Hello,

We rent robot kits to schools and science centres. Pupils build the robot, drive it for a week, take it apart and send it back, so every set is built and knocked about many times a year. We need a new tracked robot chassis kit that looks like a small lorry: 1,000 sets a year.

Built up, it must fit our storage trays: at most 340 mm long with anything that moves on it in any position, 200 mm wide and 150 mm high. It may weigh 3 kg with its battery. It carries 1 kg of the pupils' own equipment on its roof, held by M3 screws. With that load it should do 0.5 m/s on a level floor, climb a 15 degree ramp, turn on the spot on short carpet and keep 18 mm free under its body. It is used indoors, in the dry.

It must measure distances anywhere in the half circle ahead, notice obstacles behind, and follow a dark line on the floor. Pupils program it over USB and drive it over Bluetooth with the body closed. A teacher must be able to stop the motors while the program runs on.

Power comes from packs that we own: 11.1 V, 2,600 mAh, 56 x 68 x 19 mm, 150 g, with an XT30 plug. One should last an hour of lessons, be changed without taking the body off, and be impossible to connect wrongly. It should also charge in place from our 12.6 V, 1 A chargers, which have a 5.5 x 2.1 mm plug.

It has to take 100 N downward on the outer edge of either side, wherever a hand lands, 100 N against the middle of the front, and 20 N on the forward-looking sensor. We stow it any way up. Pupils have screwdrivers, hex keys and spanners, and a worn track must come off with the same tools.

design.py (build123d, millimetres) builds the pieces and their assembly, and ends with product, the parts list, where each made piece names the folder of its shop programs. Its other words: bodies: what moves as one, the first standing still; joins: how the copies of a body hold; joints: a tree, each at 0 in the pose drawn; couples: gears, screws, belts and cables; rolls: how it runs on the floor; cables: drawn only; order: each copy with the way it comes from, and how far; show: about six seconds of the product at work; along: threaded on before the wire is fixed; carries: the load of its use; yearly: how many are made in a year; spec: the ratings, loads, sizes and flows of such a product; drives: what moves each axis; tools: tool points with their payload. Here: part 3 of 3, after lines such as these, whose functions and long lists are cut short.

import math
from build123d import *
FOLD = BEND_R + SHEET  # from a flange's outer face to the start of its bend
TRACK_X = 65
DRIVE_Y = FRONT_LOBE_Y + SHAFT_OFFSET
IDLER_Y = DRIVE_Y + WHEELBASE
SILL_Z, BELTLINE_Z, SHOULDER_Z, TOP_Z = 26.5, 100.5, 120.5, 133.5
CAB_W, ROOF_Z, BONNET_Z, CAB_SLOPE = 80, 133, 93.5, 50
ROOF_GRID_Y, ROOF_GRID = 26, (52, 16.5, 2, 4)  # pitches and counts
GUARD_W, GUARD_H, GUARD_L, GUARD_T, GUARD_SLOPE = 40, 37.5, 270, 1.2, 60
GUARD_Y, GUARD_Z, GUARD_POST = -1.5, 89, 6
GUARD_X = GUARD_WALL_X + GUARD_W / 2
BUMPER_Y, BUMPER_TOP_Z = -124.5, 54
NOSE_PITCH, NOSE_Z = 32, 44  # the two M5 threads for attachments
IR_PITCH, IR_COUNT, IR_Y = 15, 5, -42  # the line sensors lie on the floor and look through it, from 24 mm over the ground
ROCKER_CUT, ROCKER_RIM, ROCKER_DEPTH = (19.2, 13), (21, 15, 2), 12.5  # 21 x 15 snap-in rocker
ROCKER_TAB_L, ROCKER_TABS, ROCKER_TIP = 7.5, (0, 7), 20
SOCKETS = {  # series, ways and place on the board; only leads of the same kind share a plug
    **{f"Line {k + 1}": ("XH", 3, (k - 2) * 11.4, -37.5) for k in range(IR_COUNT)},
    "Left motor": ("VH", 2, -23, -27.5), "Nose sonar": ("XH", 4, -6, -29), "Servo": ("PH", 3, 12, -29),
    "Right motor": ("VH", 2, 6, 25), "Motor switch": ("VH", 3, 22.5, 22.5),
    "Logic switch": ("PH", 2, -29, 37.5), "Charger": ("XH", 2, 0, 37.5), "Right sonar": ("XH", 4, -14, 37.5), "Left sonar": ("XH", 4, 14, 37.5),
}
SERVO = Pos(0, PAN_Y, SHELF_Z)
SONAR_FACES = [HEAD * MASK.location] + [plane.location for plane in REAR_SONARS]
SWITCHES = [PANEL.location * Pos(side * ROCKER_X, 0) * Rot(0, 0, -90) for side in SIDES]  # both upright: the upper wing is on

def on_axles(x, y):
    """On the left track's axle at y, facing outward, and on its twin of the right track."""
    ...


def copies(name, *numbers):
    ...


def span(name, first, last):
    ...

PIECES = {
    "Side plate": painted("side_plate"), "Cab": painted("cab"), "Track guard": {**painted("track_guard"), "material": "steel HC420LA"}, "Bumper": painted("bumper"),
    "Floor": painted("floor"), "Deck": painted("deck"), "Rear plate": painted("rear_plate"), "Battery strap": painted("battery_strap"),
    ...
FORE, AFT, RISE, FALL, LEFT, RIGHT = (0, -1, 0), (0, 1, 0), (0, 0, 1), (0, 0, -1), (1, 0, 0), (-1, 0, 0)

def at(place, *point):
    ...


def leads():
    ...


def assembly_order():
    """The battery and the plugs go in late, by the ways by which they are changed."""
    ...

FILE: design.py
def joins():
    for name, sheets in (("Rivet nut M4", ["Cab-1"] * 4 + ["Deck-1"] * 4 + ["Rear plate-1"] * 4), ("Rivet nut M5", ["Floor-1"] * 4),
                         ("Bumper rivet nut", ["Bumper-1"] * 6)):
        yield from ([f"{name}-{k}", sheet, "crimp"] for k, sheet in enumerate(sheets, 1))
    yield from ([name, "Floor-1", "press"] for name in span("Clinch nut", 1, 2) + span("Hatch nut", 1, 4) + span("Line sensor nut", 1, IR_COUNT))
    yield from ([f"{name}-{k}", plate, "press"] for name in GUARD_POSTS for k, plate in enumerate(copies("Side plate", 1, 1, 2, 2), 1))
    yield from (["Motor lead tie-1", "Gearmotor-1", "tie"], ["Motor lead tie-2", "Gearmotor-2", "tie"], ["Nose lead tie-1", "Deck-1", "tie"])
    yield from ([f"Wheel-{k}", f"Wheel hub-{k}", "overmould"] for k in range(1, 5))
    yield from ([f"Track belt-{k}", f"Belt cord-{k}", "overmould"] for k in (1, 2))
    yield from ([f"Switch housing-{k}", "Rear plate-1", "snap"] for k in (1, 2))
    yield from ([f"Sonar sleeve-{k}", f"Sonar board-{k}", "press"] for k in (1, 2, 3))
    yield from ([f"Line sensor sleeve-{k}", f"Line sensor-{k}", "press"] for k in range(1, IR_COUNT + 1))
    yield ["Battery pad-1", "Battery strap-1", "glue"]
    for plug, seat in [(f"Plug {number}", f"Socket {number}") for number in SOCKET_COPIES.values()] + [
            ("Battery plug-1", "Battery socket-1"), ("Radio-1", "Radio socket-1"), ("USB plug-1", "Controller-1")]:
        yield from ([seat, "Control board-1", "solder"], [plug, seat, "press"])


def hinge(name, place, axis, **more):
    return {"name": name, "type": "hinge", "on": "hull", "moves": more.pop("moves", name), "at": list(place), "axis": list(axis), **more}


SOCKET_COPIES = {name: f"{series}{ways}-{sum(s[:2] == (series, ways) for s in list(SOCKETS.values())[:k + 1])}"
                 for k, (name, (series, ways, *_)) in enumerate(SOCKETS.items())}
GUARD_POSTS = ("Guard standoff", "Stud standoff", "Guard foot")
AXLES = dict(zip(("left drive", "right drive", "left idler", "right idler"), on_axles(TRACK_X, DRIVE_Y) + on_axles(TRACK_X, IDLER_Y)))
PAYLOAD_KG, PAYLOAD_AT = 1, [0, ROOF_GRID_Y, ROOF_Z]

product = {
    "name": "Tracked robot chassis kit",
    "yearly": 1000,
    "pieces": PIECES,
    "bodies": {
        "hull": ["Floor-1"],
        "left drive": ["Gearmotor shaft-1", "Wheel-1", "Wheel hub-1", "Set screw-1"],
        "right drive": ["Gearmotor shaft-2", "Wheel-2", "Wheel hub-2", "Set screw-2"],
        "left idler": ["Wheel-3", "Wheel hub-3"],
        "right idler": ["Wheel-4", "Wheel hub-4"],
        "sensor head": ["Servo output-1", "Servo horn-1", "Horn screw-1", "Sensor bracket-1", "Sonar board-1", "Sonar sleeve-1", *span("Arm screw", 1, 2),
                        *span("Arm nut", 1, 2), *span("Sonar can", 1, 2), *span("Sonar mesh", 1, 2), *span("Sonar standoff", 1, 4), *span("Sonar screw", 1, 8)],
        "motor switch": ["Switch rocker-1"],
        "logic switch": ["Switch rocker-2"],
    },
    "joins": list(joins()),
    "joints": [
        *[hinge(name, place.position, (1, 0, 0)) for name, place in AXLES.items()],
        hinge("sensor pan", SERVO.position, RISE, moves="sensor head", range=[-90, 90]),
        *[hinge(name, at(place, 0, 0, ROCKER_RIM[2] / 2), Plane(place).y_dir, range=[0, ROCKER_TIP], holds_by=[f"Switch rocker-{k}", f"Switch housing-{k}"])
          for k, (name, place) in enumerate(zip(("motor switch", "logic switch"), SWITCHES), 1)],
    ],
    "couples": [{"follows": f"{side} idler", "drive": f"{side} drive", "between": [f"Wheel-{k + 2}", f"Wheel-{k}"], "belt": f"Track belt-{k}"}
                for k, side in enumerate(("left", "right"), 1)],
    "rolls": {"along": list(FORE), "wheels": [[name, f"Wheel-{k}"] for k, name in enumerate(AXLES, 1)], "driven_by": "left drive"},
    # The tracks' peak is set by the bridges' current limit. Speeds are the motors' own without load: at 11.1 V the tracks run 7% slower
    "drives": [
        *[{"joint": f"{side} drive", "by": [f"Gearmotor-{k}", f"Gearmotor shaft-{k}"], "rated": 0.35, "peak": 0.6, "speed": 1200}
          for k, side in enumerate(("left", "right"), 1)],
        {"joint": "sensor pan", "by": ["Servo case-1", "Servo output-1"], "rated": 0.05, "peak": 0.15, "speed": 500},
    ],
    "tools": [{"on": "Cab-1", "at": PAYLOAD_AT, "payload_kg": PAYLOAD_KG}],
    "carries": [{"on": ["Cab-1"], "newtons": 10 * PAYLOAD_KG}],
    "cables": list(leads()),
    "order": list(assembly_order()),
    "show": [
        {"move": {"logic switch": ROCKER_TIP, "motor switch": ROCKER_TIP}, "seconds": 0.4},
        {"move": {"left drive": 360, "right drive": 360}, "seconds": 1.6},
        {"move": {"sensor pan": 80}, "seconds": 0.7},
        {"move": {"sensor pan": -80}, "seconds": 1.1},
        {"move": {"sensor pan": 0}, "seconds": 0.6},
        {"move": {"left drive": 0, "right drive": 0}, "seconds": 1.6},
    ],
    "spec": {
        "size": [None, 2 * GUARD_X + GUARD_W, TOP_Z],
        "grams": 2500,
        "volts": 11.1,
        "loads": [
            {"on": "Track guard-1", "newtons": 100, "way": list(FALL), "at": [GUARD_X + GUARD_W / 2 - FOLD, GUARD_Y, GUARD_Z]},
            {"on": "Bumper-1", "newtons": 100, "way": list(AFT), "at": [0, BUMPER_Y, NOSE_Z]},
            {"on": "Sensor bracket-1", "newtons": 20, "way": list(AFT), "at": list(SONAR_FACES[0].position)},
        ],
    },
}
